Robotics research groups want a small drone that crosses a room by hopping. Hovering all the time drains a small battery quickly, so the machine should get most of each bounce back from its landing. We need a hopping monopod drone: a quadcopter with guarded propellers that lands on one leg, springs up again and uses its rotors to steer, balance and make up the losses.

It works indoors on dry, hard floors, among people and furniture. It will bump into walls, and users will handle it between flights. They carry their own small sensors on top. They already own chargers for 7.4 V packs and want to change packs at the test site.

| Need | Target or limit |
|---|---|
| Volume | 50 a year |
| Plan size | at most 240 x 240 mm |
| Height, leg out | at most 400 mm |
| Mass ready to fly, without payload | 130 g |
| Payload on top | 30 g |
| Landing | falls of up to 1.6 m with payload, springing back |
| Shock on the payload | at most 50 g |
| Thrust | at least twice the loaded weight, in bursts |
| Hover with payload | at least 3 minutes |
| Wall bump | 1 m/s without a blade touching anything |
| Life of the structure | 100,000 landings; wearing parts may be replaced |
| Supply | 7.4 V nominal; pack changed without tools |
| Stopping | motors can be stopped from a distance |

## Design

## What a 1.6 m fall asks

The drone lands at √(2 × 9.81 × 1.6) = 5.6 m/s. My parts add up to 156 g (summed below), or 186 g with payload. About 8 g of that stops with the foot, so 178 g is sprung. Over the fall and a 77 mm stroke the leg must take 0.178 × 9.81 × 1.677 = 2.9 J.

The shock limit sets the stroke. A spring that rises from 14 to 64 N over 77 mm stores (14 + 64)/2 × 0.077 = 3.0 J. Its peak gives 64/0.178 = 360 m/s², or 37 g. Half the stroke would need about 135 N, or 77 g, which fails.

## Choosing the leg

| Choice | Alternative | Why it loses |
|---|---|---|
| Passive leg; rotors replace losses | Motor in the leg | Adds motor, reducer and wiring to a mass budget that is already overspent |
| Rubber bands, 6 x 0.84 = 5 g | Steel coil spring | At 700 MPa steel stores about 0.2 J/g, so 3 J needs 15 g |
| Open truss of two plates | Tube | The moving crossbar needs slots along both sides for the whole stroke |
| Ball-bearing rollers | Plain bushes | 1 N sideways at the foot puts 5.3 N on the guides, so about 1 N of friction at a coefficient of 0.2 |
| Guard arcs of 138° | Full rings | About 1 g more rim on each guard, before extra struts, on sides that face the other rotors |

## A rod that pulls its bands upward

The foot pushes a 3.5 mm square carbon rod up through two guides 56.3 mm apart. A crossbar on top of the rod rises between the truss plates and stretches six bands from a fixed crossbar below. The square rod also keeps the two bars in line.

At full stroke the bands load the rod 93 mm above the upper guide. Firmly clamped there, it would buckle at π² × 120,000 × 12.5/(4 × 93²) ≈ 430 N. The rod also bends between the guides, which brings this down to about 300 N, against 64 N.

A side force at the foot reaches the lower guide 3.1 times over (1 + 120/56.3) and the upper 2.1 times. Each guide has four 2 x 4 x 2 mm bearings, which leave the rod 0.06 mm of play.

Rubber pads 5 mm thick stop the rod at both ends. The lower one sits behind a nylon striker, so the foot doesn't cut it.

## Keeping the truss from buckling

Four chords carry the landing, 16 N each. Each is a 0.8 mm skin 3.2 mm wide, with a 1 mm rib that brings the edge to 2.28 mm. Over the 130 mm from bracket pin to upper guide, one chord buckles front to back at about 65 N. The skin alone would buckle at about 6 N. A tilted landing loads one side more, which has still to be worked out.

I mill the plates from 7075 aluminium. Pocketing a carbon laminate would cut its plies. The price is mass.

## Rotors, frame and guards

Propellers of 89 mm on a 114 mm square leave 25 mm between discs and, in plan, 3 mm to the power deck's tail and 4.9 mm to the speed controller's corner. At 105 mm spacing the blades would pass over that board.

With payload each rotor must lift 0.186 × 9.81/4 = 0.46 N. A 1203 motor of 4,500 rpm/V gives about 1 N at 20,000 rpm and 8 mN m. Hovering therefore takes about 3.7 mN m, within the 4.2 mN m rating. At full throttle, 31 W goes in and 17 W comes out, so up to 14 W heats a 4 g motor. Full thrust is for bursts only.

A landing at 40 g loads each arm end with about 4 N. Where the arm leaves the stack's screw boss, it sees 4 × 57/3.5 = 65 MPa, plus a little for the guard's overhang. That is ±33 MPa a landing, at most doubled by the screw hole, against about 100 MPa for anodised 7075.

Between guards, each side would be open for 72 mm, where a finger or chair leg could reach the blades. A 2 mm carbon bar closes each gap; the four weigh 2 g with their saddles on the rims' ends. At 1 m/s a chair leg brings 0.186/2 = 0.09 J. If the bar takes all of it, it bends about 4 mm at 1,100 MPa, against some 1,500 MPa for pultruded carbon. Printed nylon of the rim's section would see about 90 MPa and break. In fact the guards' ends give more than the bar and take most of the blow. By estimate each bends in about 5 mm, which is all the room to the blades, at about 50 MPa, where printed nylon yields.

## Boards, wires and stopping

The stack is, from below: speed controller, regulator board, flight controller and power deck, with the pack on top. The regulator hangs on a three-pin and a two-pin strip, so it fits one way round only. The flight controller is clamped hard, because its inertial sensor steers the landing.

Bursts draw 4 x 4.2 = 17 A. The pack can give 75 x 0.45 = 34 A; the fuse and feed plugs are rated 20 A. Three leads run along each arm, held down by tape. Nothing electric goes down the leg.

The radio opens an arming transistor, which takes the supply from the gate drivers. The hand switch only permits arming.

## Pieces at 50 a year

| Pieces | Material | Process |
|---|---|---|
| Frame | 7075-T6 | drilled and routed from sheet, anodised |
| Truss plates | 7075-T6 | milled from both faces, anodised |
| Guards, brackets, guides, crossbars, striker, foot sleeve, case | PA12 | powder printed without tooling; bracket and guide bores reamed |
| Foot tip | natural rubber | pressed in a small mould |
| Stop pads, battery foam | rubber, foam | cut from sheet |
| Spacers | 6061-T6 | cut and drilled from hexagon bar |
| Heat spreader | 5052-H32 | laser cut |
| Boards | FR4 | etched and reflowed |
| Rod, guard bars, bands, bearings, motors, propellers, pack, fasteners | various | bought |

The crossbars are printed on their sides, so that the layers run along the arms.

## Building and servicing it

1. Bond the lower crossbar, pads and striker to the guides, then fit bearings and axles.
2. Screw the guides between the plates. Drop the rod through with its crossbar bonded and pinned, then screw on the foot.
3. Bond and pin the brackets to the plates.
4. Put motors and guards on the frame and bond the bars into the guards' saddles. Add the speed controller, solder the motor leads, then screw on the leg.
5. Stack the other boards and the case. Strap in the pack and hook on the bands; propellers go on last.

Bands unhook by hand. One cross screw frees the foot. The rod stays in the leg, as the bonded brackets stand over its crossbar's arms, so a broken rod means a new leg. The deck's feeds unplug as it lifts off.

## Check against the brief

| Target | Verdict |
|---|---|
| 50 a year | met: the only mould is the foot tip's |
| 240 x 240 mm | met: 218 x 218 mm over the guards |
| 400 mm high | met: 356 mm |
| 130 g | **missed**: frame, guards and their bars 25, motors and propellers 28, boards and case 28, pack 28, fixed leg 29, moving leg 8, bands 5, wire 5: 156 g |
| 30 g payload | met: four M2 studs on a 29 mm square; its mount needs posts to clear the pack |
| 1.6 m fall | **missed** once the bands tire: only just on paper, 2.9 of 3.0 J with fresh bands; thicker ones are to be tested |
| 50 g shock | **missed** once the bands tire: on paper 37 g with 30 g of payload, up to 40 g with a lighter one, but only while fresh bands keep the foot off its stop; thicker ones are to be tested |
| Twice the weight | 4 N/1.8 N = 2.2 by estimate; to be tested |
| 3 minutes' hover | 5 W of shaft power a rotor at 50% efficiency, plus 1.5 W for the boards, gives 3.8 minutes from 80% of the pack; to be tested |
| 1 m/s bump | a flat wall is about the guard's limit by estimate, and so is a chair leg against a bar, which leans on the ends of two guards; neither is shown. The guards must be stiffened or set farther out, then tested |
| 100,000 landings | to be tested |
| 7.4 V, no tools | met without payload: one strap, two plugs. A payload's mount stands over the pack, so it must open by hand too |
| Remote stop | provided; to be tested |
| Most of each bounce back | not shown: stopping the foot and picking it up again cost 8/186 = 4% each, and the loss in the bands and guides must be measured |

What stays open, and what must still change:

- **Mass.** Carbon sheet would nearly halve the frame's mass and is the first saving to try. That saves about 5 of the 26 g too many, but bands a tenth thicker put 0.5 g back. That makes about 152 g before the stronger crossbar and guards, so I ask the buyer: would about 155 g do, plus what the guards need?
- **Spring.** It has about 3% in hand, so tired bands will let the foot reach its stop. At 10% weaker, they leave 0.2 J to a 5 mm pad and the shock passes 50 g. Thicker bands are needed, sized by a wear test, and a stronger upper crossbar with them.
- **Upper crossbar.** I estimate a local peak of 24 MPa, against about 27 MPa for a million landings in printed nylon.
- **Guards.** A rim pressed straight down yields at an estimated 17 N. A finger can still slip over or under a rim or bar to the blades. Mesh above and below must prevent that; its mass and the thrust it costs have to be worked out. The bars are bonded in, so a new guard needs two new bars.
- **Pack.** No chip cuts it off. The controller warns, lands and refuses to arm. The thermistor under the pack sees only part of its warming. Left plugged in, the boards empty its last fifth in half an hour, and a flat pack can catch fire when recharged. The power deck must cut them off at low voltage once the motors stop. That voltage has to be set, and a way found for the controller to hold the supply on in flight. A test with a probe on the pack must set the thermistor's limit. The model that follows has no cut-off, thicker bands, stronger crossbar, stiffer guards, mesh or carbon frame yet; the cut-off, bands and guards hold up its release.
- **Standing.** Without power the drone falls over. Its centre of mass drops about 0.2 m, which with payload brings 0.186 × 9.81 × 0.2 = 0.4 J to a guard, four times the wall bump. The new guards must bear that too.

design.py (build123d, millimetres) builds the pieces and their assembly, and ends with product, the parts list, where each made piece names the folder of its shop programs. Its other words: bodies: what moves as one, the first standing still; joins: how the copies of a body hold; joints: a tree, each at 0 in the pose drawn; holds_by: the pair that keeps a setting, or hand, or load; stops: copies that meet at the end of a range; couples: gears, screws, belts and cables; springs: their two ends; order: each copy with the way it comes from, and how far; show: about six seconds of the product at work; in_place: wound, tied or threaded where it sits; yearly: how many are made in a year; spec: the ratings, loads, sizes and flows of such a product; drives: what moves each axis; balances: it walks, flies, swims or balances; harnesses: wires and cables with their ends, holds and runs, cut to length. Part 1 of 2:

FILE: design.py
"""Hopping monopod drone: a guarded quadcopter on one passive leg that is sprung by rubber bands."""
from math import atan2, degrees, dist, radians, sqrt, tan

from build123d import *


# ---- Fasteners
M2, M2_HOLE, M2_PITCH = 2, 2.2, 0.4
SINK_D = 4.5  # ISO 10642 M2 head
INSERT_D, INSERT_L = 3, 3
BUTTON_D, BUTTON_H = 3.5, 1.1
MOTOR_SCREW_L, STACK_SCREW_L, BRACKET_SCREW_L = 7, 14, 5
FORMING_D, FORMING_PITCH, FORMING_PILOT, FORMING_HOLE = 1.6, 0.67, 1.3, 1.7  # thread-forming screws for plastics
PRINTED_PILOT = FORMING_PILOT - 0.15  # their pilots are drawn as printed, and are then drilled to size
LOW_HEAD_D, LOW_HEAD_H, GUIDE_SCREW_L, FOOT_SCREW_L = 3, 0.8, 5, 8

FRAME_Z, FRAME_T = 314.5, 2.28
FRAME_TOP = FRAME_Z + FRAME_T
MOTOR_PITCH = 114  # the same from front to back
ARM_REACH = MOTOR_PITCH / sqrt(2)
ARM_ROOT_W, ARM_TIP_W, MOTOR_PAD_R = 4.6, 2.8, 6.5  # arm widths
NODE_D, OUTRIGGER_W, RAIL_W, FRAME_FILLET = 6.2, 3.6, 2, 2  # middle of the frame
SHAFT_HOLE, PAD_HOLE = 4, 5.2  # room for the motor's clip in guard and frame
CORNERS = [(-1, -1), (1, -1), (1, 1), (-1, 1)]
ARM_ANGLES = [225, 315, 45, 135]

# ---- Guards: heights from the frame's underside
GUARD_R, RIM_T, RIM_Z, RIM_H, RIM_ARC = 52, 1.5, 15.3, 3.2, 138
GUARD_HUB_R, GUARD_HUB_T, HUB_SHIFT = 7.8, 2.5, 1.6  # the hub reaches out under the struts' roots
GUARD_HOLE = 2.4  # ISO 273 medium, for the motor screws in a printed hub
STRUT_SPREAD, STRUT_TIP_W, SIDE_STRUT_W = 67, 2.4, 4.6
MIDDLE_STRUT_W = 8  # at its root
STRUT_UNDER = [(12.5, -GUARD_HUB_T), (19, 1.3), (49.5, 7.2), (51.5, 9.5)]  # radius, height
STRUT_OVER = [(49.3, 9.4), (16.6, 4.6), (10.4, 0.8)]
GUARD_BAR_D, GUARD_BAR_L, GUARD_BAR_REACH = 2, 78, 105.3  # carbon bars close the gaps between guards, this far from the leg's axis
SADDLE_L, SADDLE_W, SADDLE_H = 9, 4.2, 4  # they are bonded into saddles on the rims' ends

# ---- Motors: 1203 outrunner, four M2 on a 9 mm circle
BELL_D, BELL_Z, MOTOR_H, BELL_TOP_T = 15, 2.7, 8.3, 1.5
CROWN_D, CROWN_H = 10.4, 1.3  # the bell's conical shoulder
BASE_H, MOTOR_PCD = 2.5, 9
SHAFT_D, SHAFT_TOP = 1.5, 13
SEAT_D, SEAT_Z = 8, 8.8  # propeller seat, with 2 of thread under it
STATOR_D, STATOR_Z, STATOR_H, TEETH, POLES = 12, 3.2, 3, 9, 12
TUBE_D, TUBE_TOP, MOTOR_BEARING_Z = 5, 6.4, (0.4, 4.4)
MOTOR_BEARING_D, MOTOR_BEARING_W, RACE_D = 4, 2, 2.3

# ---- Propellers: T-mount, 1.5 mm bore and two M2 screws 5 mm apart
HUB_D, HUB_H, HUB_SCREWS = 8.5, 5, 5
BLADES, BLADE_ANGLE = 3, 40
BLADE = [(3.7, 4, 1.4, 40, 2.6), (8, 7, 1.1, 35, 2.8), (15, 10.5, 1, 26, 3.2), (25, 11, 0.9, 18, 3.6),
         (35, 9, 0.8, 13, 3.8), (41, 6.5, 0.6, 11, 3.9), (44.4, 2.5, 0.5, 10, 3.9)]  # radius, chord, thickness, pitch angle, height

# ---- Board stack: M2 posts on a 29 mm square
STACK_PITCH, BOARD_T, DECK_T = 29, 1, 1.2
SPACER_AF, SPACER_H = 6.35, 6.5
HOLLOW_D, HOLLOW_L, DRILL_POINT = 4.5, 6, 118  # the spacers are drilled out from below for weight
POST_D, POST_STUD, POST_SOLID, POST_EDGE, TOP_SHOULDER = 3.2, 5, 1.5, 0.1, 0.4
LOWER_POST, MIDDLE_POST, TOP_POST = 7, 5, 6
WASHER_D, WASHER_T = 4, 0.5  # the flight controller is clamped hard between fibre washers, and filters out the rotors' tones
ESC_Z = FRAME_TOP + SPACER_H
FC_Z = ESC_Z + BOARD_T + LOWER_POST + WASHER_T
DECK_Z = FC_Z + BOARD_T + WASHER_T + MIDDLE_POST
DECK_TOP = DECK_Z + DECK_T
BOARD_W = 33.6
ESC_W, ESC_D, ESC_EAR_W, ESC_EAR_D = 35, 56, 38.6, 19
FC_D, FC_NOTCH_X, FC_NOTCH_W = 38, 13.1, 4.2
NOSE_X, NOSE_W, NOSE_TIP = 4.2, 12.4, -43  # holds the aerial out beyond the speed controller and the pack
REG_W, REG_D = 24, 16  # it hangs clear between the speed controller's two capacitors
DECK_D, DECK_TAIL, DECK_TAIL_W, DECK_EAR_X, DECK_EAR_D = 35, 44, 23, 18, 20
DECK_WINDOW = (17, 7)  # window under the strap
FEED_X, FEED_Y = 15.6, 7.4  # battery feeds from deck to speed controller
BULLET_D, BULLET_L, BULLET_CUP_D, BULLET_CUP_L = 2, 6, 3.3, 3.5  # they end in 2 mm bullet plugs
FEED_HOLE, FEED_SOCKET_L, FEED_SOCKET_PROUD = 3, 7, 1.3
FEED_MOUTH_Z = ESC_Z + BOARD_T + FEED_SOCKET_PROUD
STRIP_X, STRIP_PITCH, STRIP_H, STRIP_HOLE = 10.6, 2.54, 2.5, 1  # pin strips that carry the regulator board
STRIP_PINS, SHORT_STRIP_PINS = 3, 2  # battery on the left, 5 V on the right: the board goes on one way round only
REG_Z = FC_Z - STRIP_H - BOARD_T
RISER_X, RISER_PITCH, RISER_ROWS, RISER_HOLE = -7.2, 1.27, 4, 0.65  # plug between flight controller and deck
RISER_BASE_H, RISER_SOCKET_H = 1.5, 3.4
SWITCH_AT, SWITCH_W, SWITCH_H, KNOB_W, KNOB_H = (11.7, 2), 2.5, 5, 1.5, 2.6  # motor switch, between the two right propellers
SWITCH_L, SWITCH_PITCH, SWITCH_HOLE, SWITCH_THROW = 10, 2.54, 0.8, 1.6
PHASE_X, PHASE_Y = 11.3, 23.6  # solder pads of the motor leads
XT30_X, XT30_Y, BALANCE_X, BALANCE_Y = 3.8, 31, -7.5, 38  # battery sockets on the deck's tail
THROTTLE_NETS = ["VARM", "GND", "THROTTLE1", "THROTTLE2", "THROTTLE3", "THROTTLE4"]
BALANCE_NETS = ["TAP0", "TAP1", "TAP2"]
SPREADER_W, SPREADER_D, SPREADER_T = 21, 10, 0.91
GAP_PAD_D, GAP_PAD_T = 9, 2

# ---- Battery and its case: an open tray behind the louvred front
CASE_W, CASE_H, CASE_R, CASE_WALL = 20.5, 16, 3.3, 0.9
CASE_BACK, CASE_L, CASE_END, CASE_FACE = 28, 69, 1.2, 1.5  # for packs 61 to 63 long, to 18 wide and of any height
CASE_FRONT = CASE_BACK - CASE_L
COWL_L, COWL_SWEEP, SIDE_H = 4, 14, 6.5
FLOOR_WINDOW_Y, FLOOR_WINDOW = -28, (10, 14)  # to push the pack up
THERMISTOR_AT, THERMISTOR_HOLE = (0, 2), 4
VENT_W, VENT_H, VENT_R, VENT_SLOTS, VENT_PITCH, VENT_GAP, VENT_SINK = 11.5, 10, 2, 5, 2.25, 0.9, 0.6
CHEEK_W, CHEEK_H, CHEEK_T = 25.2, 13, 2
CASE_FOOT_W, CASE_FOOT_T = 4.6, 0.8
CELL_W, CELL_H, CELL_L, CELL_R = 17, 14, 62, 2.5
CELL_BACK, CELL_Z = CASE_BACK - CASE_END, CASE_WALL + CELL_H / 2
LEAD_X, LEAD_Z, TAPS_X, TAPS_Z = 0, 9.5, 5, 12.5  # where the two leads leave the pack
FOAM_W, FOAM_H, FOAM_T = 15, 11, 6  # the pack squeezes it by a quarter
STRAP_Y, STRAP_W, STRAP_T = -7.7, 8, 0.8  # over the pack's middle

# ---- Truss: heights from the floor
PLATE_T, SKIN_T, RIB_W = 2.28, 0.8, 1
PLATE_GAP = 11
PLATE_FACE = PLATE_GAP / 2 + PLATE_T
SKIN_GAP = 2 * (PLATE_FACE - SKIN_T)
POCKET_R = 1.9
EDGE_BREAK = 0.2  # the chamfer mill takes this off the plates' edges on both faces
CHORD_W, CHORD_LEAN, CHORD_TOP_X = 3.2, 6.7, 23.4
WINDOW_R, WINDOW_RADII = 0.85, {(0, 0): 4, (0, 1): 3, (1, 0): 1.8}  # (window, corner): a larger radius
NODES = [(-1, 311), (1, 311), (-1, 263), (1, 240.5), (-1, 212.5), (1, 199.5), (-1, 183.3), (1, 183.3)]  # side and height of the zigzag's corners
DIAGONAL_W = [0, 2.5, 2.5, 2.8, 1.8, 1.8, 0]
SHOULDER_W, SHOULDER_Z, WAIST_W, WAIST_Z, ANKLE_W = 15.4, (179.5, 174), 11.4, (171, 126.5), 13
WAIST_WINDOWS = [[(-3.2, 169), (-3.2, 159.5), (2.3, 169)], [(3.2, 166.3), (-3.2, 155.7), (3.2, 145.5)]]  # the lower two are these, turned about the waist's middle
WAIST_MIDDLE = 148.7
PIN_SPAN, PIN_D, PIN_BORE, PIN_DROP = 52.5, 3.5, 2.8, 5  # ISO 13337 spring pins
EAR_R, SPARE_X, SPARE_DROP, SPARE_D, SPARE_BOSS_R = 8, 8.9, 1.8, 0.9, 2.1
BRACKET_W, BRACKET_H, BRACKET_HEEL = 9.5, 10, 1.6
BRACKET_L, BRACKET_BRIDGE, BRACKET_SCREWS = 28, 1.5, 21

# ---- Guides: four 672 ball bearings round the rod in each
GUIDE_Z = (120, 176.3)
GUIDE_W, GUIDE_H, GUIDE_SEAT, GUIDE_SCREWS, ROLLER_WINDOW = 11.4, 11.6, 10.3, 7.2, 3.7
GUIDE_UNDERSIDE = GUIDE_Z[0] - GUIDE_H / 2
ROD_W, ROD_L, ROD_Z, ROD_PLAY, ROD_WAY = 3.5, 180, 13.5, 0.06, 4.1
CROSS_HOLE_END, CROSS_PIN_D, CROSS_PIN_L = 4, 1.5, 8  # a pin and a screw pass through the rod's ends from behind
BAR_WAY = ROD_W + 1
ROLLER_BORE, ROLLER_RACE_D, ROLLER_D, ROLLER_W = 2, 2.6, 4, 2
ROLLER_X = (ROD_W + ROD_PLAY + ROLLER_D) / 2
ROLLER_FLOAT, ROLLER_BOSS = 0.2, 0.3  # bosses in the slots touch the inner rings only
LONG_AXLE, SHORT_AXLE = 12, 5  # the long axles shut in the short ones, and the truss plates the long ones
PAD_W, PAD_D, PAD_T, PAD_SINK = 8, 9, 5, 0.5  # 60 Shore A: gives 2 mm to the 0.11 J of the highest lift-off
PAD_SEAT = GUIDE_Z[1] + GUIDE_H / 2 - PAD_SINK
PAD_ROOM, STRIKER_T = 10.8, 1.5  # the lower pad bulges in a pocket of the crossbar, behind a plate that the foot strikes
SOCKET_W, FOOT_SOCKET_W = ROD_W + 0.3, ROD_W + 0.2  # bond line of 0.15; the foot pushes on

# ---- Crossbars, bands and foot
BAR_W, BAR_T, LIP_X = 68, 4, 30.3
UPPER_SEAT, LOWER_SEAT = 192, 106.3
UPPER_LIP, UPPER_END, UPPER_ROOT, UPPER_HUB_W, UPPER_HUB_D, UPPER_CROWN = 3.8, 2.7, 7.1, 12, 9, 2.7
FLARE_X, FLARE_R, FLARE_ARC = 11, 11, 30  # the upper arms flare into their hub behind the truss's chords
LOWER_LIP, LOWER_END, LOWER_ROOT, LOWER_KNEE_X, LOWER_HUB_W = 3, 5.3, 6.7, 19, 13.4
BANDS, BAND_X, BAND_PITCH, BAND_W, BAND_T = 3, 13.3, 6.3, 4.7, 1.1
BAND_XS = [s * (BAND_X + k * BAND_PITCH) for k in range(BANDS) for s in (-1, 1)]
FOOT_D, FOOT_Z, FOOT_SHOULDER, FOOT_TOP, FOOT_TOP_D = 11.5, 5.4, 25.8, 29.3, 5.4
SLIT_W, SLIT_Z = 1, 22
STEM_D, STEM_L = 6, 5
STROKE = LOWER_SEAT - FOOT_TOP

ON_BASE = (Align.CENTER, Align.CENTER, Align.MIN)
UNDER_TOP = (Align.CENTER, Align.CENTER, Align.MAX)


def both_sides(right):
    """A symmetric outline from its right half."""
    return right + [(-x, y) for x, y in reversed(right)]


def corners_at(sketch, points):
    """The sketch's corners at these points and at their mirror images."""
    return [v for v in sketch.vertices() if any(dist((abs(v.X), v.Y), p) < 0.01 for p in points)]


def chord_x(z):
    """Outer edge of the truss at a height."""
    return CHORD_TOP_X - (FRAME_Z - z) * tan(radians(CHORD_LEAN))


# ======== Airframe

def make_frame():
    node, bracket = (STACK_PITCH / 2, STACK_PITCH / 2), (PIN_SPAN / 2, BRACKET_SCREWS / 2)
    with BuildPart() as frame:
        with BuildSketch() as plan:
            SlotCenterPoint((Vector(node) + Vector(bracket)) / 2, bracket, OUTRIGGER_W)
            mirror(about=Plane.YZ)
            mirror(about=Plane.XZ)
            with PolarLocations(0, 4, 45):
                Polygon((0, -ARM_ROOT_W / 2), (ARM_REACH, -ARM_TIP_W / 2), (ARM_REACH, ARM_TIP_W / 2), (0, ARM_ROOT_W / 2), align=None)
            with GridLocations(PIN_SPAN, 0, 2, 1):
                Rectangle(RAIL_W, BRACKET_SCREWS)
            for x, y in (node, bracket):
                with GridLocations(2 * x, 2 * y, 2, 2):
                    Circle(NODE_D / 2)
            with GridLocations(MOTOR_PITCH, MOTOR_PITCH, 2, 2):
                Circle(MOTOR_PAD_R)
            fillet(plan.edges().filter_by(GeomType.LINE).vertices(), FRAME_FILLET)
        extrude(amount=FRAME_T)
        with Locations((0, 0, FRAME_T)):
            with GridLocations(MOTOR_PITCH, MOTOR_PITCH, 2, 2):
                Hole(PAD_HOLE / 2)
                with PolarLocations(MOTOR_PCD / 2, 4):
                    Hole(M2_HOLE / 2)
            with GridLocations(STACK_PITCH, STACK_PITCH, 2, 2):
                Hole(M2_HOLE / 2)
            with GridLocations(PIN_SPAN, BRACKET_SCREWS, 2, 2):
                CounterSinkHole(M2_HOLE / 2, SINK_D / 2, counter_sink_angle=90)
    return frame.part


def guard_strut(root_w):
    """Tapers from its root, whose step centres the guard on the motor pad."""
    root, top = MOTOR_PAD_R + 0.2, RIM_Z + RIM_H / 2
    inner, outer = STRUT_OVER[0][0], STRUT_UNDER[-1][0]
    with BuildPart() as strut:
        with BuildSketch(Plane.XZ) as side:
            Polygon((root, -GUARD_HUB_T), *STRUT_UNDER, (outer, top), (inner, top), *STRUT_OVER, (root, STRUT_OVER[-1][1]), align=None)
            fillet(corners_at(side, STRUT_UNDER[:2] + STRUT_OVER[1:]), 5)
            fillet(corners_at(side, STRUT_UNDER[2:] + STRUT_OVER[:1]), 1.5)
        extrude(amount=root_w, both=True)
        with BuildSketch():
            Polygon((root - 1, -root_w / 2), (GUARD_R, -STRUT_TIP_W / 2), (GUARD_R, STRUT_TIP_W / 2), (root - 1, root_w / 2), align=None)
        extrude(amount=2 * top, both=True, mode=Mode.INTERSECT)
        flanks = strut.faces().sort_by(Axis.Y)
        chamfer(flanks[0].edges() + flanks[-1].edges(), 0.4)
    return strut.part


def make_guard():
    """Origin on top of the hub; +x points away from the airframe."""
    middle_strut, side_strut = guard_strut(MIDDLE_STRUT_W), guard_strut(SIDE_STRUT_W)
    bar_ends = [Rot(0, 0, -45 * s) * Pos((GUARD_BAR_L - MOTOR_PITCH) / 2, s * (GUARD_BAR_REACH - MOTOR_PITCH / 2), RIM_Z + RIM_H / 2) for s in (1, -1)]
    with BuildPart() as guard:
        with BuildSketch(Plane.XZ.rotated((0, 0, -RIM_ARC / 2))):
            with Locations((GUARD_R - RIM_T / 2, RIM_Z + RIM_H / 2)):
                RectangleRounded(RIM_T, RIM_H, 0.4)
        revolve(axis=Axis.Z, revolution_arc=RIM_ARC)
        with BuildSketch():
            with Locations((HUB_SHIFT, 0)):
                Circle(GUARD_HUB_R)
        extrude(amount=-GUARD_HUB_T)
        add(middle_strut)
        with PolarLocations(0, 2, -STRUT_SPREAD, 4 * STRUT_SPREAD):
            add(side_strut)
        with Locations(*bar_ends):  # saddles, open above and towards the next guard
            with Locations((1.6, 0, 0)):
                Box(SADDLE_L, SADDLE_W, SADDLE_H, align=(Align.MAX, Align.CENTER, Align.CENTER))
            with Locations((0.4, 0, -GUARD_BAR_D / 2)):
                Box(SADDLE_L, GUARD_BAR_D + 0.2, SADDLE_H, align=(Align.MAX, Align.CENTER, Align.MIN), mode=Mode.SUBTRACT)
        Hole(SHAFT_HOLE / 2)
        with PolarLocations(MOTOR_PCD / 2, 4, 45):
            Hole(GUARD_HOLE / 2)
    return guard.part


def make_guard_bar():
    """Stock carbon rod; it comes cut to length."""
    return dowel(GUARD_BAR_D, GUARD_BAR_L)


def make_motor_base():
    with BuildPart() as base:
        with BuildSketch():
            Circle(3.8)
            with PolarLocations(0, 2, 0, 180):
                SlotCenterToCenter(MOTOR_PCD, 3.4)
        extrude(amount=BASE_H)
        Cylinder(TUBE_D / 2, TUBE_TOP, align=ON_BASE)
        Hole(MOTOR_BEARING_D / 2 - 0.4)
        Cylinder(MOTOR_BEARING_D / 2, MOTOR_BEARING_Z[0] + MOTOR_BEARING_W, align=ON_BASE, mode=Mode.SUBTRACT)
        with Locations((0, 0, MOTOR_BEARING_Z[1])):
            Cylinder(MOTOR_BEARING_D / 2, MOTOR_BEARING_W, align=ON_BASE, mode=Mode.SUBTRACT)
        with PolarLocations(MOTOR_PCD / 2, 4):
            Hole(M2 / 2)
    return base.part


def make_motor_stator():
    """Nine wound teeth on a ring."""
    with BuildPart() as stator:
        with BuildSketch():
            Circle(STATOR_D / 2)
            Circle(STATOR_D / 2 - 0.5, mode=Mode.SUBTRACT)
            with PolarLocations(STATOR_D / 2, TEETH, 180 / TEETH):
                Rectangle(2, 0.9, mode=Mode.SUBTRACT)
            Circle(TUBE_D / 2 + 0.7)
            with PolarLocations(4.3, TEETH):
                Rectangle(2.8, 1)
            Circle(TUBE_D / 2, mode=Mode.SUBTRACT)
        extrude(amount=STATOR_H)
        with BuildSketch(*[Plane.YZ.rotated((0, 0, k * 360 / TEETH)).offset(3.4) for k in range(TEETH)]):
            with Locations((0, STATOR_H / 2)):
                RectangleRounded(2.1, STATOR_H + 0.7, 0.8)
        extrude(amount=1.9)
    return stator.part


def make_motor_bell():
    """Bell with its magnets, shaft and clip in one; origin on the motor's mounting face."""
    roof = MOTOR_H - BELL_TOP_T
    with BuildPart() as bell:
        with BuildSketch(Plane.XZ):
            Polygon((0, -0.4), (SHAFT_D / 2, -0.4), (SHAFT_D / 2, 0), (RACE_D / 2, 0), (RACE_D / 2, 0.35), (SHAFT_D / 2, 0.35),
                    (SHAFT_D / 2, TUBE_TOP + 0.05), (RACE_D / 2, TUBE_TOP + 0.05), (RACE_D / 2, roof), (BELL_D / 2 - 0.5, roof),
                    (BELL_D / 2 - 0.5, BELL_Z), (BELL_D / 2, BELL_Z), (BELL_D / 2, MOTOR_H - CROWN_H), (CROWN_D / 2, MOTOR_H),
                    (SEAT_D / 2, MOTOR_H), (SEAT_D / 2, SEAT_Z), (SHAFT_D / 2, SEAT_Z), (SHAFT_D / 2, SHAFT_TOP), (0, SHAFT_TOP), align=None)
        revolve(axis=Axis.Z)
        with BuildSketch(Plane.XY.offset(STATOR_Z)):
            with PolarLocations(STATOR_D / 2 + 0.65, POLES):
                Rectangle(0.9, 2.5)
        extrude(amount=STATOR_H)
        with BuildSketch(Plane.XY.offset(roof)):
            with PolarLocations(HUB_SCREWS / 2, 2):
                Circle(M2 / 2)
            with PolarLocations(5, 6, 30):
                SlotOverall(3.4, 1.6, rotation=90)
        extrude(amount=SEAT_Z - roof, mode=Mode.SUBTRACT)
    return bell.part


def ring(outside, bore, height):
    with BuildPart() as tube:
        Cylinder(outside / 2, height, align=ON_BASE)
        Hole(bore / 2)
    return tube.part


def make_motor_bearing():
    return ring(MOTOR_BEARING_D, SHAFT_D + 0.04, MOTOR_BEARING_W)


def make_propeller_ccw():
    with BuildPart() as blade:
        for radius, chord, thickness, angle, height in BLADE:
            with BuildSketch(Plane.YZ.offset(radius)):
                with Locations((0, height)):
                    Ellipse(chord / 2, thickness / 2, rotation=angle)
        loft()
    with BuildPart() as propeller:
        Cylinder(HUB_D / 2, HUB_H, rotation=(0, 0, 60), align=ON_BASE)
        with PolarLocations(0, BLADES):
            add(blade.part)
        Hole(SHAFT_D / 2 + 0.01)
        with PolarLocations(HUB_SCREWS / 2, 2):
            Hole(M2 / 2 + 0.05)
    return propeller.part


def make_propeller_cw():
    other_hand = make_propeller_ccw()
    with BuildPart() as propeller:
        add(other_hand)
        mirror(about=Plane.XZ, mode=Mode.REPLACE)
    return propeller.part


# ======== Leg

def truss_window(k):
    """The triangle between three nodes, less the diagonals along two of its sides."""
    nodes = [(side * (chord_x(z) - CHORD_W), z) for side, z in NODES[k:k + 3]]
    with BuildSketch() as window:
        Polygon(*nodes[::NODES[k][0]], align=None)
        for a, b, width in zip(nodes, nodes[1:], DIAGONAL_W[k:]):
            if width:
                with Locations(a):
                    Rectangle(3 * dist(a, b), width, rotation=degrees(atan2(b[1] - a[1], b[0] - a[0])), mode=Mode.SUBTRACT)
        corners = [window.vertices().sort_by_distance(node)[0].center() for node in nodes]
        for n, corner in enumerate(corners):
            fillet(window.vertices().sort_by_distance(corner)[0], WINDOW_RADII.get((k, n), WINDOW_R))
        if k == 0:  # the top bar swells under the two spare holes
            with Locations((0, FRAME_Z - SPARE_DROP)), GridLocations(2 * SPARE_X, 0, 2, 1):
                Circle(SPARE_BOSS_R, mode=Mode.SUBTRACT)
            fillet(window.vertices().group_by(Axis.Y)[-1].filter_by(lambda v: abs(abs(v.X) - SPARE_X) < SPARE_BOSS_R), 2)
    return window.sketch


def truss_flank():
    """The corners of the plate's right edge, from the lower guide up to the taper."""
    return [(ANKLE_W / 2, WAIST_Z[1] - 2), (WAIST_W / 2, WAIST_Z[1]), (WAIST_W / 2, WAIST_Z[0]),
            (SHOULDER_W / 2, SHOULDER_Z[1]), (chord_x(SHOULDER_Z[0]), SHOULDER_Z[0])]


def truss_pocket():
    """What is milled down to the skin: all but the ears and the rib, which ends above the lower crossbar"""
    rib_end = GUIDE_UNDERSIDE + 0.3
    with BuildSketch(Plane((0, -FRAME_Z, 0))) as pocket:
        Polygon(*both_sides([(ANKLE_W / 2, LOWER_SEAT), *truss_flank(), (CHORD_TOP_X, FRAME_Z)]), align=None)
        fillet(corners_at(pocket, truss_flank()), 4)
        fillet(corners_at(pocket, [(CHORD_TOP_X, FRAME_Z)]), POCKET_R + RIB_W)
        offset(amount=-RIB_W)
        with Locations((0, rib_end)):
            RectangleRounded(ANKLE_W + 2 * POCKET_R + 1, rib_end - LOWER_SEAT + 1, POCKET_R, align=(Align.CENTER, Align.MAX))
    return pocket.sketch


def make_rear_truss_plate():
    """Outer face down; origin in the middle of the edge that bears on the frame."""
    ear_x, ear_under, ear_top = (PIN_SPAN + BRACKET_W) / 2, FRAME_Z - BRACKET_H, FRAME_Z - BRACKET_BRIDGE - 0.3
    step_x = (PIN_SPAN - BRACKET_W) / 2 - 0.4
    armpit = (chord_x(ear_under), ear_under)
    ankle = [(WAIST_W / 2, LOWER_SEAT), (ANKLE_W / 2, LOWER_SEAT + LOWER_ROOT)]
    head = [(ear_x, ear_under), (ear_x - 2, ear_top), (step_x, ear_top), (step_x - 1, FRAME_Z)]
    windows, pocket = [truss_window(k) for k in range(len(NODES) - 2)], truss_pocket()
    with BuildPart() as plate:
        with BuildSketch(Plane((0, -FRAME_Z, 0))) as side:
            Polygon(*both_sides(ankle + truss_flank() + [armpit] + head), align=None)
            fillet(corners_at(side, [armpit]), EAR_R)
            fillet(corners_at(side, truss_flank()), 4)
            fillet(corners_at(side, head[:1]), WINDOW_R)
            fillet(corners_at(side, head[1:3]), POCKET_R)
            add(windows, mode=Mode.SUBTRACT)
        extrude(amount=PLATE_T)
        with BuildSketch(Plane((0, -FRAME_Z, 0))) as waist_windows:
            for triangle in WAIST_WINDOWS:
                Polygon(*triangle, align=None)
                Polygon(*[(-x, 2 * WAIST_MIDDLE - z) for x, z in triangle], align=None)
            fillet(waist_windows.vertices(), WINDOW_R)
        extrude(amount=PLATE_T, mode=Mode.SUBTRACT)
        with BuildSketch(Plane.XY.offset(SKIN_T)):
            add(pocket)
        extrude(amount=PLATE_T, mode=Mode.SUBTRACT)
        with Locations((0, -PIN_DROP)), GridLocations(PIN_SPAN, 0, 2, 1):
            Hole(PIN_D / 2)
        with Locations((0, -SPARE_DROP)), GridLocations(2 * SPARE_X, 0, 2, 1):
            Hole(SPARE_D / 2)
        with Locations(*[(0, z - FRAME_Z) for z in GUIDE_Z]):
            Hole(ROLLER_WINDOW / 2)
            with GridLocations(GUIDE_SCREWS, GUIDE_SCREWS, 2, 2):
                Hole(FORMING_HOLE / 2)
    return plate.part


def make_front_truss_plate():
    other_hand = make_rear_truss_plate()
    with BuildPart() as plate:
        add(other_hand)
        mirror(about=Plane.YZ, mode=Mode.REPLACE)
    return plate.part


def make_leg_bracket():
    """A double fork for the truss ears; origin on top, +x outward."""
    with BuildPart() as bracket:
        Box(BRACKET_W, BRACKET_L, BRACKET_H, align=UNDER_TOP)
        with BuildSketch(Plane.XZ):
            with BuildLine():
                heel = ThreePointArc((BRACKET_W / 2 + BRACKET_HEEL, 0), (BRACKET_W / 2 + 1.2, -4), (BRACKET_W / 2, -7.5))
                Polyline(heel @ 1, (BRACKET_W / 2, 0), heel @ 0)
            make_face()
        extrude(amount=PLATE_GAP / 2 - 0.1, both=True)
        with Locations((0, 0, -BRACKET_BRIDGE)):
            with GridLocations(0, PLATE_GAP + PLATE_T, 1, 2):
                Box(2 * BRACKET_W, PLATE_T + 0.2, BRACKET_H, align=UNDER_TOP, mode=Mode.SUBTRACT)
        with BuildSketch(Plane.YZ):  # lightening arch
            with Locations((0, -BRACKET_H)):
                RectangleRounded(7, 16, 1)
        extrude(amount=BRACKET_W, both=True, mode=Mode.SUBTRACT)
        mouths = bracket.edges().filter_by(Axis.X).group_by(Axis.Z)[0]
        chamfer(mouths.filter_by(lambda e: PLATE_GAP / 2 - 0.2 < abs(e.center().Y) < BRACKET_L / 2 - 1), 0.4)
        with Locations(*[Plane((0, s * BRACKET_L / 2, -PIN_DROP), z_dir=(0, s, 0)) for s in (-1, 1)]):
            CounterSinkHole(PIN_D / 2, PIN_D / 2 + 0.3, BRACKET_L / 2, counter_sink_angle=90)
        with GridLocations(0, BRACKET_SCREWS, 1, 2):
            Hole(INSERT_D / 2, PIN_DROP)
    return bracket.part


def make_guide_block():
    """Origin on the rod's axis, level with the axles. Its two seats go between the truss plates' ribs."""
    slot_x, boss_y = ROLLER_D / 2 + 0.3, (ROLLER_W + ROLLER_FLOAT) / 2
    with BuildPart() as slot:
        with BuildSketch(Plane.XZ):
            with Locations((slot_x, 0)):
                SlotCenterToCenter(2 * slot_x, 2 * slot_x)
        extrude(amount=boss_y + ROLLER_BOSS, both=True)
        with Locations(*[Plane((0, s * boss_y, 0), z_dir=(0, s, 0)) for s in (-1, 1)]):
            Cone(ROLLER_RACE_D / 2, ROLLER_RACE_D / 2 + ROLLER_BOSS, ROLLER_BOSS, align=ON_BASE, mode=Mode.SUBTRACT)
    with BuildPart() as block:
        Box(GUIDE_W, PLATE_GAP - 0.2, GUIDE_H)
        with BuildSketch(Plane.XZ):
            RectangleRounded(GUIDE_SEAT, GUIDE_SEAT, (GUIDE_SEAT - GUIDE_SCREWS) / 2)
        extrude(amount=SKIN_GAP / 2, both=True)
        with Locations(*[(0, 0, s * GUIDE_H / 2) for s in (-1, 1)]):
            Box(PAD_W + 0.2, PAD_D + 0.2, 2 * PAD_SINK, mode=Mode.SUBTRACT)
        Box(ROD_WAY, ROD_WAY, GUIDE_H, mode=Mode.SUBTRACT)
        chamfer(block.edges(Select.LAST).filter_by(Plane.XY), 0.3)
        with PolarLocations(ROLLER_X, 4):
            add(slot.part, mode=Mode.SUBTRACT)
            Cylinder(ROLLER_BORE / 2, SKIN_GAP, rotation=(90, 0, 0), mode=Mode.SUBTRACT)
        with Locations(Plane.XZ), GridLocations(GUIDE_SCREWS, GUIDE_SCREWS, 2, 2):
            Hole(PRINTED_PILOT / 2)
    return block.part


def make_roller_inner_ring():
    return ring(ROLLER_RACE_D, ROLLER_BORE, ROLLER_W)


def make_roller_outer_ring():
    return ring(ROLLER_D, ROLLER_RACE_D + 0.06, ROLLER_W)


def dowel(d, length):
    with BuildPart() as pin:
        Cylinder(d / 2, length, align=ON_BASE)
        chamfer(pin.edges().filter_by(GeomType.CIRCLE), d / 10)
    return pin.part


def make_long_axle():
    return dowel(ROLLER_BORE, LONG_AXLE)


def make_short_axle():
    return dowel(ROLLER_BORE, SHORT_AXLE)


def make_cross_pin():
    return dowel(CROSS_PIN_D, CROSS_PIN_L)


def make_rod():
    """Stock carbon bar; it comes cut to length and cross-drilled."""
    with BuildPart() as rod:
        Box(ROD_W, ROD_W, ROD_L, align=ON_BASE)  # square section
        chamfer(rod.faces().sort_by(Axis.Z)[0].edges(), 0.3)
        for z, d in ((CROSS_HOLE_END, FORMING_HOLE), (ROD_L - CROSS_HOLE_END, CROSS_PIN_D)):
            with Locations(Plane.XZ), Locations((0, z)):
                Hole(d / 2)
    return rod.part


def make_upper_crossbar():
    """Origin on the rod's axis, level with the band seats."""
    land, rod_top = PAD_SEAT + PAD_T - UPPER_SEAT, ROD_Z + ROD_L - UPPER_SEAT
    with BuildPart() as hub:  # chamfered above and below, so that it can't hook on a diagonal
        with BuildSketch(Plane.XY.offset(land)):
            RectangleRounded(UPPER_HUB_W, UPPER_HUB_D, 2.2)
        extrude(amount=UPPER_CROWN - land)
        chamfer(hub.faces().sort_by(Axis.Z)[-1].edges(), 1.9)
        chamfer(hub.faces().sort_by(Axis.Z)[0].edges(), 0.6)
    with BuildPart() as bar:
        with BuildSketch(Plane.XZ):
            Polygon(*both_sides([(9, -UPPER_ROOT), (BAR_W / 2, -UPPER_END), (BAR_W / 2, 0)]), align=None)
        extrude(amount=BAR_T / 2, both=True)
        fillet(bar.edges().filter_by(Axis.X).group_by(Axis.Z)[-1], BAR_T / 2 - 0.1)
        with BuildSketch(Plane.XZ) as lips:
            Polygon((LIP_X, -UPPER_END), (BAR_W / 2, -UPPER_END), (BAR_W / 2, UPPER_LIP), (LIP_X, UPPER_LIP), align=None)
            fillet(corners_at(lips, [(BAR_W / 2, UPPER_LIP)]), 1.5)
            mirror(about=Plane.YZ)
        extrude(amount=BAR_T / 2, both=True)
        add(hub.part)
        with BuildSketch(Plane.XY.offset(-BAR_T / 2)):
            with BuildLine():
                flare = JernArc((FLARE_X, BAR_T / 2 - 0.1), (-1, 0), FLARE_R, -FLARE_ARC)
                Polyline(flare @ 1, ((flare @ 1).X, 0), (FLARE_X, 0), flare @ 0)
            make_face()
            mirror(about=Plane.YZ)
        revolve(axis=Axis((0, 0, -BAR_T / 2), (1, 0, 0)))
        with BuildSketch(Plane.XZ):
            with Locations((0, land)):
                RectangleRounded(PAD_ROOM, PAD_T, 1.3, align=(Align.CENTER, Align.MAX))
        extrude(amount=UPPER_HUB_D, both=True, mode=Mode.SUBTRACT)
        with Locations((0, 0, land)):
            Box(SOCKET_W, SOCKET_W, rod_top - land, align=ON_BASE, mode=Mode.SUBTRACT)
        chamfer(bar.edges(Select.LAST).group_by(Axis.Z)[0], 0.3)
        with Locations(Plane((0, UPPER_HUB_D / 2, rod_top - CROSS_HOLE_END), z_dir=(0, 1, 0))):  # also vents the glue
            Hole(CROSS_PIN_D / 2 + 0.05, CROSS_PIN_L)
    return bar.part


def make_lower_crossbar():
    """Origin on the rod's axis, level with the band seats."""
    top, web_x, web_y = GUIDE_UNDERSIDE - LOWER_SEAT, BAND_X - BAND_W / 2 - 0.2, PAD_ROOM / 2 - 0.2
    with BuildPart() as bar:
        with BuildSketch(Plane.XZ):
            Polygon(*both_sides([(LIP_X, 0), (LIP_X, LOWER_END + 0.3), (LOWER_KNEE_X, LOWER_ROOT)]), align=None)
        extrude(amount=BAR_T / 2, both=True)
        fillet(bar.edges().filter_by(Axis.X).group_by(Axis.Z)[0], BAR_T / 2 - 0.1)
        with BuildSketch(Plane.XZ) as lips:
            Polygon((LIP_X, -LOWER_LIP), (LIP_X + 1, -LOWER_LIP), (BAR_W / 2, -0.8), (BAR_W / 2, LOWER_END), (LIP_X, LOWER_END + 0.3), align=None)
            fillet(lips.vertices().group_by(Axis.X)[-1], 1)
            mirror(about=Plane.YZ)
        extrude(amount=BAR_T / 2, both=True)
        with BuildSketch():  # webs lead the arms round the pad's pocket
            Polygon(*both_sides([(LOWER_HUB_W / 2, -web_y), (web_x, -BAR_T / 4), (web_x, BAR_T / 4), (LOWER_HUB_W / 2, web_y)]), align=None)
        extrude(amount=LOWER_ROOT)
        with BuildSketch():
            RectangleRounded(LOWER_HUB_W, SKIN_GAP - 0.2, 1.5)
        extrude(amount=top)
        with Locations((0, 0, top)):  # spigot into the guide
            Box(PAD_W, PAD_D, PAD_SINK - 0.1, align=ON_BASE)
        Box(BAR_WAY, BAR_WAY, top + PAD_SINK, align=ON_BASE, mode=Mode.SUBTRACT)
        chamfer(bar.faces().sort_by(Axis.Z)[-1].inner_wires()[0].edges(), 0.3)
        with BuildSketch():
            RectangleRounded(PAD_ROOM, PAD_ROOM, 2)
        extrude(amount=STRIKER_T + PAD_T, mode=Mode.SUBTRACT)
    return bar.part


def make_stop_pad():
    with BuildPart() as pad:
        with BuildSketch():
            RectangleRounded(PAD_W, PAD_D, 0.5)
            RectangleRounded(ROD_WAY, ROD_WAY, 0.5, mode=Mode.SUBTRACT)
        extrude(amount=PAD_T)
    return pad.part


def make_striker():
    with BuildPart() as striker:
        with BuildSketch():
            RectangleRounded(PAD_ROOM - 0.8, PAD_ROOM - 0.8, 1.6)
            Rectangle(ROD_WAY, ROD_WAY, mode=Mode.SUBTRACT)
        extrude(amount=STRIKER_T)
    return striker.part


def make_band():
    """As fitted: 75 long when slack, 87 here, 164 at full stroke. Six pull with 14 N here and 64 N there, and store 3 J."""
    span, seat_r = UPPER_SEAT - LOWER_SEAT, BAR_T / 2 - 0.1
    with BuildPart() as band:
        with BuildSketch(Plane.YZ):
            with Locations((0, span / 2)):
                RectangleRounded(BAR_T + 2 * BAND_T, span + 2 * BAND_T, seat_r + BAND_T)
                RectangleRounded(BAR_T, span, seat_r, mode=Mode.SUBTRACT)
        extrude(amount=BAND_W / 2, both=True)
    return band.part


def make_foot_sleeve():
    top, shoulder = FOOT_TOP - FOOT_Z, FOOT_SHOULDER - FOOT_Z
    with BuildPart() as sleeve:
        with BuildSketch(Plane.XZ):
            Polygon((STEM_D / 2 + 0.5, 0), (FOOT_D / 2 - 0.3, 0), (FOOT_D / 2, 0.3), (FOOT_D / 2, shoulder), (FOOT_TOP_D / 2, top), (0, top),
                    (0, STEM_L + 0.3), (STEM_D / 2 + 0.05, STEM_L + 0.3), (STEM_D / 2 + 0.05, 0.5), align=None)
        revolve(axis=Axis.Z)
        with Locations((0, 0, top)):
            Box(FOOT_SOCKET_W, FOOT_SOCKET_W, FOOT_TOP - ROD_Z, align=UNDER_TOP, mode=Mode.SUBTRACT)
            with PolarLocations(0, 2, 45, 180):
                Box(2 * FOOT_D, SLIT_W, FOOT_TOP - SLIT_Z, align=UNDER_TOP, mode=Mode.SUBTRACT)
        with Locations(Plane((0, FOOT_D / 2, ROD_Z + CROSS_HOLE_END - FOOT_Z), z_dir=(0, 1, 0))):
            CounterBoreHole(PRINTED_PILOT / 2, LOW_HEAD_D / 2 + 0.3, (FOOT_D - FOOT_SCREW_L) / 2, FOOT_D - 1)
    return sleeve.part


def make_foot_tip():
    """Origin at the centre of the dome."""
    with BuildPart() as tip:
        with BuildSketch(Plane.XZ):
            with BuildLine():
                dome = CenterArc((0, 0), FOOT_Z, -90, 90)
                Polyline(dome @ 1, (STEM_D / 2, 0), (STEM_D / 2, STEM_L - 0.5), (STEM_D / 2 - 0.5, STEM_L), (0, STEM_L), dome @ 0)
            make_face()
        revolve(axis=Axis.Z)
    return tip.part


def make_spring_pin():
    with BuildPart() as pin:
        Cylinder(PIN_D / 2, BRACKET_L)
        chamfer(pin.edges().filter_by(GeomType.CIRCLE), 0.2)
        Hole(PIN_BORE / 2)
        with Locations((PIN_D / 2, 0)):
            Box(1.5, 0.2, BRACKET_L, mode=Mode.SUBTRACT)
    return pin.part


# ======== Board stack

def make_spacer():
    """Origin on the end that carries the board."""
    shoulder = SPACER_H - HOLLOW_L + HOLLOW_D / 2 / tan(radians(DRILL_POINT / 2))
    with BuildPart() as spacer:
        with BuildSketch():
            RegularPolygon(SPACER_AF / 2, 6, major_radius=False)
        extrude(amount=SPACER_H)
        with BuildSketch(Plane.XZ):
            Polygon((0, SPACER_H - HOLLOW_L), (HOLLOW_D / 2, shoulder), (HOLLOW_D / 2, SPACER_H), (0, SPACER_H), align=None)
        revolve(axis=Axis.Z, mode=Mode.SUBTRACT)
        Hole(M2_HOLE / 2)
    return spacer.part


def post(length, shoulder=POST_EDGE):
    with BuildPart() as body:
        Cylinder(POST_D / 2, length, align=ON_BASE)
        chamfer(body.edges().sort_by(Axis.Z)[0], POST_EDGE)
        chamfer(body.edges().sort_by(Axis.Z)[-1], shoulder)
        Cylinder(M2 / 2, length + POST_STUD, align=ON_BASE)
        chamfer(body.edges().sort_by(Axis.Z)[-1], 0.25)
        Cylinder(M2 / 2, length - POST_SOLID, align=ON_BASE, mode=Mode.SUBTRACT)
    return body.part


def make_lower_post():
    return post(LOWER_POST)


def make_middle_post():
    return post(MIDDLE_POST)


def make_top_post():
    return post(TOP_POST, TOP_SHOULDER)


def make_board_washer():
    return ring(WASHER_D, M2_HOLE, WASHER_T)


def make_speed_controller():
    with BuildPart() as board:
        with BuildSketch() as plan:
            Rectangle(ESC_W, ESC_D)
            Rectangle(ESC_EAR_W, ESC_EAR_D)
            fillet(plan.vertices(), 0.8)
        extrude(amount=BOARD_T)
        with GridLocations(STACK_PITCH, STACK_PITCH, 2, 2):
            Hole(M2_HOLE / 2)
        with Locations((FEED_X, 0)), GridLocations(0, 2 * FEED_Y, 1, 2):
            Hole(FEED_HOLE / 2)
    return board.part


def make_flight_controller():
    with BuildPart() as board:
        with BuildSketch() as plan:
            Rectangle(BOARD_W, FC_D)
            with Locations((NOSE_X, NOSE_TIP / 2)):
                Rectangle(NOSE_W, -NOSE_TIP)
            fillet(plan.vertices(), 2)
            with Locations((BOARD_W / 2, 0)), GridLocations(0, 2 * FEED_Y, 1, 2):
                RectangleRounded(BOARD_W - 2 * FC_NOTCH_X, FC_NOTCH_W, 1, mode=Mode.SUBTRACT)
        extrude(amount=BOARD_T)
        with GridLocations(STACK_PITCH, STACK_PITCH, 2, 2):
            Hole(M2_HOLE / 2)
        for x, pins in ((-STRIP_X, STRIP_PINS), (STRIP_X, SHORT_STRIP_PINS)):
            with Locations((x, 0)), GridLocations(0, STRIP_PITCH, 1, pins):
                Hole(STRIP_HOLE / 2)
        with Locations((RISER_X, 0)), GridLocations(RISER_PITCH, RISER_PITCH, 2, RISER_ROWS):
            Hole(RISER_HOLE / 2)
    return board.part


def make_regulator_board():
    with BuildPart() as board:
        with BuildSketch():
            RectangleRounded(REG_W, REG_D, 1)
        extrude(amount=BOARD_T)
        for x, pins in ((-STRIP_X, STRIP_PINS), (STRIP_X, SHORT_STRIP_PINS)):
            with Locations((x, 0)), GridLocations(0, STRIP_PITCH, 1, pins):
                Hole(STRIP_HOLE / 2)
    return board.part


def make_power_deck():
    with BuildPart() as board:
        with BuildSketch() as plan:
            Polygon(*both_sides([(BOARD_W / 2, -DECK_D / 2), (BOARD_W / 2, DECK_D / 2), (DECK_TAIL_W / 2, DECK_D / 2 + 3), (DECK_TAIL_W / 2, DECK_TAIL)]), align=None)
            Rectangle(DECK_EAR_X, DECK_EAR_D, align=(Align.MIN, Align.CENTER))
            fillet(plan.vertices(), 0.55)
            with Locations((0, STRAP_Y)):
                RectangleRounded(*DECK_WINDOW, 2, mode=Mode.SUBTRACT)
        extrude(amount=DECK_T)
        with GridLocations(STACK_PITCH, STACK_PITCH, 2, 2):
            Hole(M2_HOLE / 2)
        with Locations((RISER_X, 0)), GridLocations(RISER_PITCH, RISER_PITCH, 2, RISER_ROWS):
            Hole(RISER_HOLE / 2)
        with Locations(SWITCH_AT), GridLocations(0, SWITCH_PITCH, 1, 3):
            Hole(SWITCH_HOLE / 2)
    return board.part


def pin_strip(pins):
    with BuildPart() as strip:
        Box(STRIP_PITCH, STRIP_PITCH * pins, STRIP_H, align=ON_BASE)
        with Locations((0, 0, -BOARD_T - 0.5)), GridLocations(0, STRIP_PITCH, 1, pins):
            Cylinder(STRIP_HOLE / 2 - 0.05, STRIP_H + 2 * BOARD_T + 1, align=ON_BASE)
    return strip.part


def make_pin_strip():
    return pin_strip(STRIP_PINS)


def make_short_pin_strip():
    return pin_strip(SHORT_STRIP_PINS)


def make_riser_header():
    with BuildPart() as header:
        Box(2.6, RISER_PITCH * RISER_ROWS, RISER_BASE_H, align=ON_BASE)
        with Locations((0, 0, -BOARD_T - 0.4)), GridLocations(RISER_PITCH, RISER_PITCH, 2, RISER_ROWS):
            Cylinder(RISER_HOLE / 2 - 0.05, 6, align=ON_BASE)
    return header.part


def make_riser_socket():
    """Hangs under the deck; origin on the deck's underside. Its tails are trimmed and soldered flush, under the case's floor."""
    with BuildPart() as socket:
        Box(3.6, RISER_PITCH * RISER_ROWS + 0.4, RISER_SOCKET_H, align=UNDER_TOP)
        with GridLocations(RISER_PITCH, RISER_PITCH, 2, RISER_ROWS):
            Cylinder(RISER_HOLE / 2 - 0.05, DECK_T - 0.1, align=ON_BASE)
            with Locations((0, 0, -RISER_SOCKET_H)):
                Cylinder(RISER_HOLE / 2 - 0.05, 3, align=ON_BASE, mode=Mode.SUBTRACT)
    return socket.part


def make_motor_switch():
    with BuildPart() as switch:
        Box(SWITCH_W, SWITCH_L, SWITCH_H, align=ON_BASE)
        with Locations((0, 0, SWITCH_H)):
            Box(KNOB_W + 0.1, KNOB_H + SWITCH_THROW, 1, align=UNDER_TOP, mode=Mode.SUBTRACT)
        with GridLocations(0, SWITCH_PITCH, 1, 3):
            Cylinder(SWITCH_HOLE / 2 - 0.05, DECK_T + 0.5, align=UNDER_TOP)
    return switch.part


def make_switch_knob():
    """Origin level with the top of the switch."""
    with BuildPart() as knob:
        with Locations((0, 0, -1)):
            Box(KNOB_W, KNOB_H, KNOB_H + 1, align=ON_BASE)
    return knob.part


def make_feed_socket():
    """Origin at its mouth."""
    with BuildPart() as socket:
        Cylinder(FEED_HOLE / 2 - 0.05, FEED_SOCKET_L, align=UNDER_TOP)
        CounterSinkHole(BULLET_D / 2, BULLET_D / 2 + 0.2, BULLET_L + 0.3, counter_sink_angle=60)
    return socket.part


def make_feed_plug():
    """Origin at the shoulder between the pin and the sleeved solder cup."""
    with BuildPart() as plug:
        Cylinder(BULLET_D / 2, BULLET_L, align=UNDER_TOP)
        chamfer(plug.edges().sort_by(Axis.Z)[0], 0.5)
        Cylinder(BULLET_CUP_D / 2, BULLET_CUP_L, align=ON_BASE)
    return plug.part


def make_gap_pad():
    with BuildPart() as pad:
        with BuildSketch():
            RectangleRounded(SPREADER_W, GAP_PAD_D, 0.5)
        extrude(amount=GAP_PAD_T)
    return pad.part


def make_heat_spreader():
    with BuildPart() as spreader:
        with BuildSketch():
            RectangleRounded(SPREADER_W, SPREADER_D, 2)
        extrude(amount=SPREADER_T)
    return spreader.part

# ======== Battery

def make_battery_case():
    """Origin on the deck, on the leg's axis. The pack is laid in from above, its leads over the low back wall."""
    front = Plane((0, CASE_FRONT, CASE_H / 2), x_dir=(1, 0, 0), z_dir=(0, -1, 0))
    cowl = CASE_FRONT + COWL_L
    with BuildPart() as case:
        with BuildSketch(front):
            RectangleRounded(CASE_W, CASE_H, CASE_R)
        extrude(amount=-CASE_L)
        fillet(case.faces().filter_by(Axis.Y).edges(), 0.8)
        with BuildSketch(Plane.YZ) as side:
            Polygon((cowl, CASE_H + 1), (cowl, CASE_H - CASE_R), (cowl + COWL_SWEEP, SIDE_H), (CASE_BACK, SIDE_H), (CASE_BACK, CASE_H + 1), align=None)
            fillet(side.vertices().group_by(Axis.Y)[0].sort_by(Axis.X)[0], 10)
        extrude(amount=CASE_W, both=True, mode=Mode.SUBTRACT)
        with BuildSketch(Plane.XZ.offset(-STACK_PITCH / 2)) as cheeks:
            Rectangle(CHEEK_W, CHEEK_H, align=(Align.CENTER, Align.MIN))
            fillet(cheeks.vertices().group_by(Axis.Y)[-1], 2)
        extrude(amount=CHEEK_T / 2, both=True)
        with BuildSketch():  # feet under the top posts
            with GridLocations(0, STACK_PITCH, 1, 2):
                SlotCenterToCenter(STACK_PITCH, CASE_FOOT_W)
        extrude(amount=CASE_FOOT_T)
        with GridLocations(0, STACK_PITCH, 1, 2):
            Box(CHEEK_W, CASE_FOOT_W, 2 * CASE_WALL, align=ON_BASE)
        with GridLocations(STACK_PITCH, STACK_PITCH, 2, 2):
            Hole(M2_HOLE / 2)
        with BuildSketch(front.offset(-CASE_FACE)):
            RectangleRounded(CASE_W - 2 * CASE_WALL, CASE_H - 2 * CASE_WALL, CASE_R - CASE_WALL)
        extrude(amount=CASE_FACE + CASE_END - CASE_L, mode=Mode.SUBTRACT)
        with BuildSketch():
            with Locations((0, STRAP_Y)):
                Rectangle(CHEEK_W, STRAP_W + 0.6)
            with Locations((0, FLOOR_WINDOW_Y)):
                RectangleRounded(*FLOOR_WINDOW, 3)
            with Locations(THERMISTOR_AT):
                Circle(THERMISTOR_HOLE / 2)
        extrude(amount=CASE_R, mode=Mode.SUBTRACT)
        with BuildSketch(front):
            RectangleRounded(VENT_W + 2 * VENT_SINK, VENT_H + 2 * VENT_SINK, VENT_R + VENT_SINK)
        extrude(amount=-VENT_SINK, taper=40, mode=Mode.SUBTRACT)
        with BuildSketch(front):
            with GridLocations(0, VENT_PITCH, 1, VENT_SLOTS):
                Rectangle(CASE_W, VENT_GAP)
            RectangleRounded(VENT_W, VENT_H, VENT_R, mode=Mode.INTERSECT)
        extrude(amount=-CASE_FACE, mode=Mode.SUBTRACT)
    return case.part


def make_battery_strap():
    """As fitted: under the pack, round the case's side walls and over the top, with its end lapped on the left."""
    wall, corner = CASE_W / 2, CELL_W / 2 - CELL_R
    with BuildSketch() as girth:
        Polygon(*both_sides([(corner + 1.5, CASE_WALL), (wall, CASE_R - 0.5), (wall, SIDE_H + 0.5), (CELL_W / 2 - 0.5, CASE_WALL + CELL_H)]), align=None)
        fillet(girth.vertices().filter_by(lambda v: v.Y < CELL_Z), 1)
        fillet(girth.vertices().group_by(Axis.Y)[-1], CELL_R)
    with BuildPart() as strap:
        with BuildSketch(Plane.XZ):
            offset(girth.sketch, 2 * STRAP_T)
            with Locations((-CELL_W / 2, CASE_R)):
                Rectangle(CASE_W, CASE_H, align=(Align.MAX, Align.MIN), mode=Mode.INTERSECT)
            offset(girth.sketch, STRAP_T, mode=Mode.ADD)
            add(girth.sketch, mode=Mode.SUBTRACT)
        extrude(amount=STRAP_W / 2, both=True)
    return strap.part


def make_battery_foam():
    with BuildPart() as foam:
        with BuildSketch():
            RectangleRounded(FOAM_W, FOAM_H, 1)
        extrude(amount=FOAM_T)
    return foam.part


def make_battery():
    with BuildPart() as pack:
        with BuildSketch():
            RectangleRounded(CELL_W, CELL_H, CELL_R)
        extrude(amount=CELL_L)
        fillet(pack.faces().filter_by(Axis.Z).edges(), 0.6)
    return pack.part


# ======== Screws and inserts

def screw(d, length, head, key, key_depth):
    """A hexagon socket screw; head: its outline (radius, height) from the shank outward and up."""
    top = head[-1][1]
    with BuildPart() as body:
        with BuildSketch(Plane.XZ):
            Polygon((0, -length), (d / 2 - 0.2, -length), (d / 2, 0.2 - length), *head, (0, top), align=None)
        revolve(axis=Axis.Z)
        with BuildSketch(Plane.XY.offset(top)):
            RegularPolygon(key / 2, 6, major_radius=False)
        extrude(amount=-key_depth, mode=Mode.SUBTRACT)
    return body.part


def button_screw(length):
    return screw(M2, length, [(M2 / 2, 0), (BUTTON_D / 2, 0), (BUTTON_D / 2, 0.4), (1.4, 0.85), (0.9, BUTTON_H)], 1.3, 0.8)


def make_motor_screw():
    return button_screw(MOTOR_SCREW_L)


def make_stack_screw():
    return button_screw(STACK_SCREW_L)


def make_bracket_screw():
    return screw(M2, BRACKET_SCREW_L, [(M2 / 2, (M2 - SINK_D) / 2), (SINK_D / 2, 0)], 1.3, 0.9)


def forming_screw(length):
    return screw(FORMING_D, length, [(FORMING_D / 2, 0), (LOW_HEAD_D / 2, 0), (LOW_HEAD_D / 2, 0.5), (1.2, LOW_HEAD_H)], 1.3, 0.6)


def make_guide_screw():
    return forming_screw(GUIDE_SCREW_L)


def make_foot_screw():
    return forming_screw(FOOT_SCREW_L)


def make_insert():
    with BuildPart() as insert:
        Cylinder(INSERT_D / 2, INSERT_L, align=UNDER_TOP)
        Hole(M2 / 2)
    return insert.part


# ======== Places

FACING_FRONT, FACING_BACK = Rot(90, 0, 0), Rot(-90, 0, 0)
REAR_PLATE = Pos(0, PLATE_FACE, FRAME_Z) * FACING_FRONT
MOTORS = [Pos(x * MOTOR_PITCH / 2, y * MOTOR_PITCH / 2, FRAME_TOP) for x, y in CORNERS]
ROTORS = [motor * Rot(0, 0, BLADE_ANGLE) for motor in MOTORS]
GUARD_BARS = [Rot(0, 0, turn) * Pos(-GUARD_BAR_L / 2, -GUARD_BAR_REACH, FRAME_Z + RIM_Z + RIM_H / 2) * Rot(0, 90, 0) for turn in (0, 90, 180, 270)]
COLUMNS = [Pos(x * STACK_PITCH / 2, y * STACK_PITCH / 2, 0) for x, y in CORNERS]
BRACKET_HOLES = [Pos(x * PIN_SPAN / 2, y * BRACKET_SCREWS / 2, FRAME_Z) for x in (-1, 1) for y in (-1, 1)]
ROLLERS = [Pos(0, 0, z) * Rot(0, 0, turn) * Pos(ROLLER_X, 0, 0) * FACING_BACK for z in GUIDE_Z for turn in (0, 90, 180, 270)]
GUIDE_HOLES = [Rot(0, 0, turn) * Pos(x * GUIDE_SCREWS / 2, PLATE_FACE, z + up * GUIDE_SCREWS / 2) * FACING_BACK for turn in (0, 180) for z in GUIDE_Z for x, up in CORNERS]
FEED_MOUTHS = [Pos(FEED_X, s * FEED_Y, FEED_MOUTH_Z) for s in (1, -1)]

if __name__ == "__main__":
    guard, guard_bar, motor_base, stator, bell, motor_bearing = make_guard(), make_guard_bar(), make_motor_base(), make_motor_stator(), make_motor_bell(), make_motor_bearing()
    propeller_cw, propeller_ccw, motor_screw = make_propeller_cw(), make_propeller_ccw(), make_motor_screw()
    leg_bracket, spring_pin, insert, bracket_screw = make_leg_bracket(), make_spring_pin(), make_insert(), make_bracket_screw()
    guide_block, guide_screw, stop_pad, band = make_guide_block(), make_guide_screw(), make_stop_pad(), make_band()
    long_axle, short_axle, inner_ring, outer_ring = make_long_axle(), make_short_axle(), make_roller_inner_ring(), make_roller_outer_ring()
    spacer, stack_screw, board_washer = make_spacer(), make_stack_screw(), make_board_washer()
    feed_socket, feed_plug = make_feed_socket(), make_feed_plug()
    lower_post, middle_post, top_post = make_lower_post(), make_middle_post(), make_top_post()
    assembly = Compound(children=[
        Pos(0, 0, FRAME_Z) * make_frame(),  # Frame-1
        *[motor * Pos(0, 0, -FRAME_T) * Rot(0, 0, angle) * guard for motor, angle in zip(MOTORS, ARM_ANGLES)],  # Guard
        *[place * guard_bar for place in GUARD_BARS],  # Guard bar
        *[motor * motor_base for motor in MOTORS],  # Motor base
        *[motor * Pos(0, 0, STATOR_Z) * stator for motor in MOTORS],  # Motor stator
        *[motor * Pos(0, 0, z) * motor_bearing for motor in MOTORS for z in MOTOR_BEARING_Z],  # Motor bearing
        *[rotor * bell for rotor in ROTORS],  # Motor bell
        *[motor * Rot(0, 0, turn) * Pos(MOTOR_PCD / 2, 0, -FRAME_T - GUARD_HUB_T) * Rot(180, 0, 0) * motor_screw for motor in MOTORS for turn in (0, 90, 180, 270)],  # Motor screw
        *[rotor * Pos(0, 0, SEAT_Z) * propeller_cw for rotor in ROTORS[0::2]],  # Propeller CW
        *[rotor * Pos(0, 0, SEAT_Z) * propeller_ccw for rotor in ROTORS[1::2]],  # Propeller CCW
        *[rotor * Pos(s * HUB_SCREWS / 2, 0, SEAT_Z + HUB_H) * motor_screw for rotor in ROTORS for s in (-1, 1)],  # Propeller screw
        Rot(0, 0, 180) * REAR_PLATE * make_front_truss_plate(),  # Front truss plate-1
        REAR_PLATE * make_rear_truss_plate(),  # Rear truss plate-1
        *[Rot(0, 0, turn) * Pos(PIN_SPAN / 2, 0, FRAME_Z) * leg_bracket for turn in (180, 0)],  # Leg bracket
        *[Rot(0, 0, turn) * Pos(PIN_SPAN / 2, 0, FRAME_Z - PIN_DROP) * FACING_FRONT * spring_pin for turn in (180, 0)],  # Spring pin
        *[hole * insert for hole in BRACKET_HOLES],  # Insert
        *[hole * Pos(0, 0, FRAME_T) * bracket_screw for hole in BRACKET_HOLES],  # Bracket screw
        *[Pos(0, 0, z) * guide_block for z in GUIDE_Z],  # Guide block
        *[roller * Pos(0, 0, -LONG_AXLE / 2) * long_axle for roller in ROLLERS[0::2]],  # Long axle
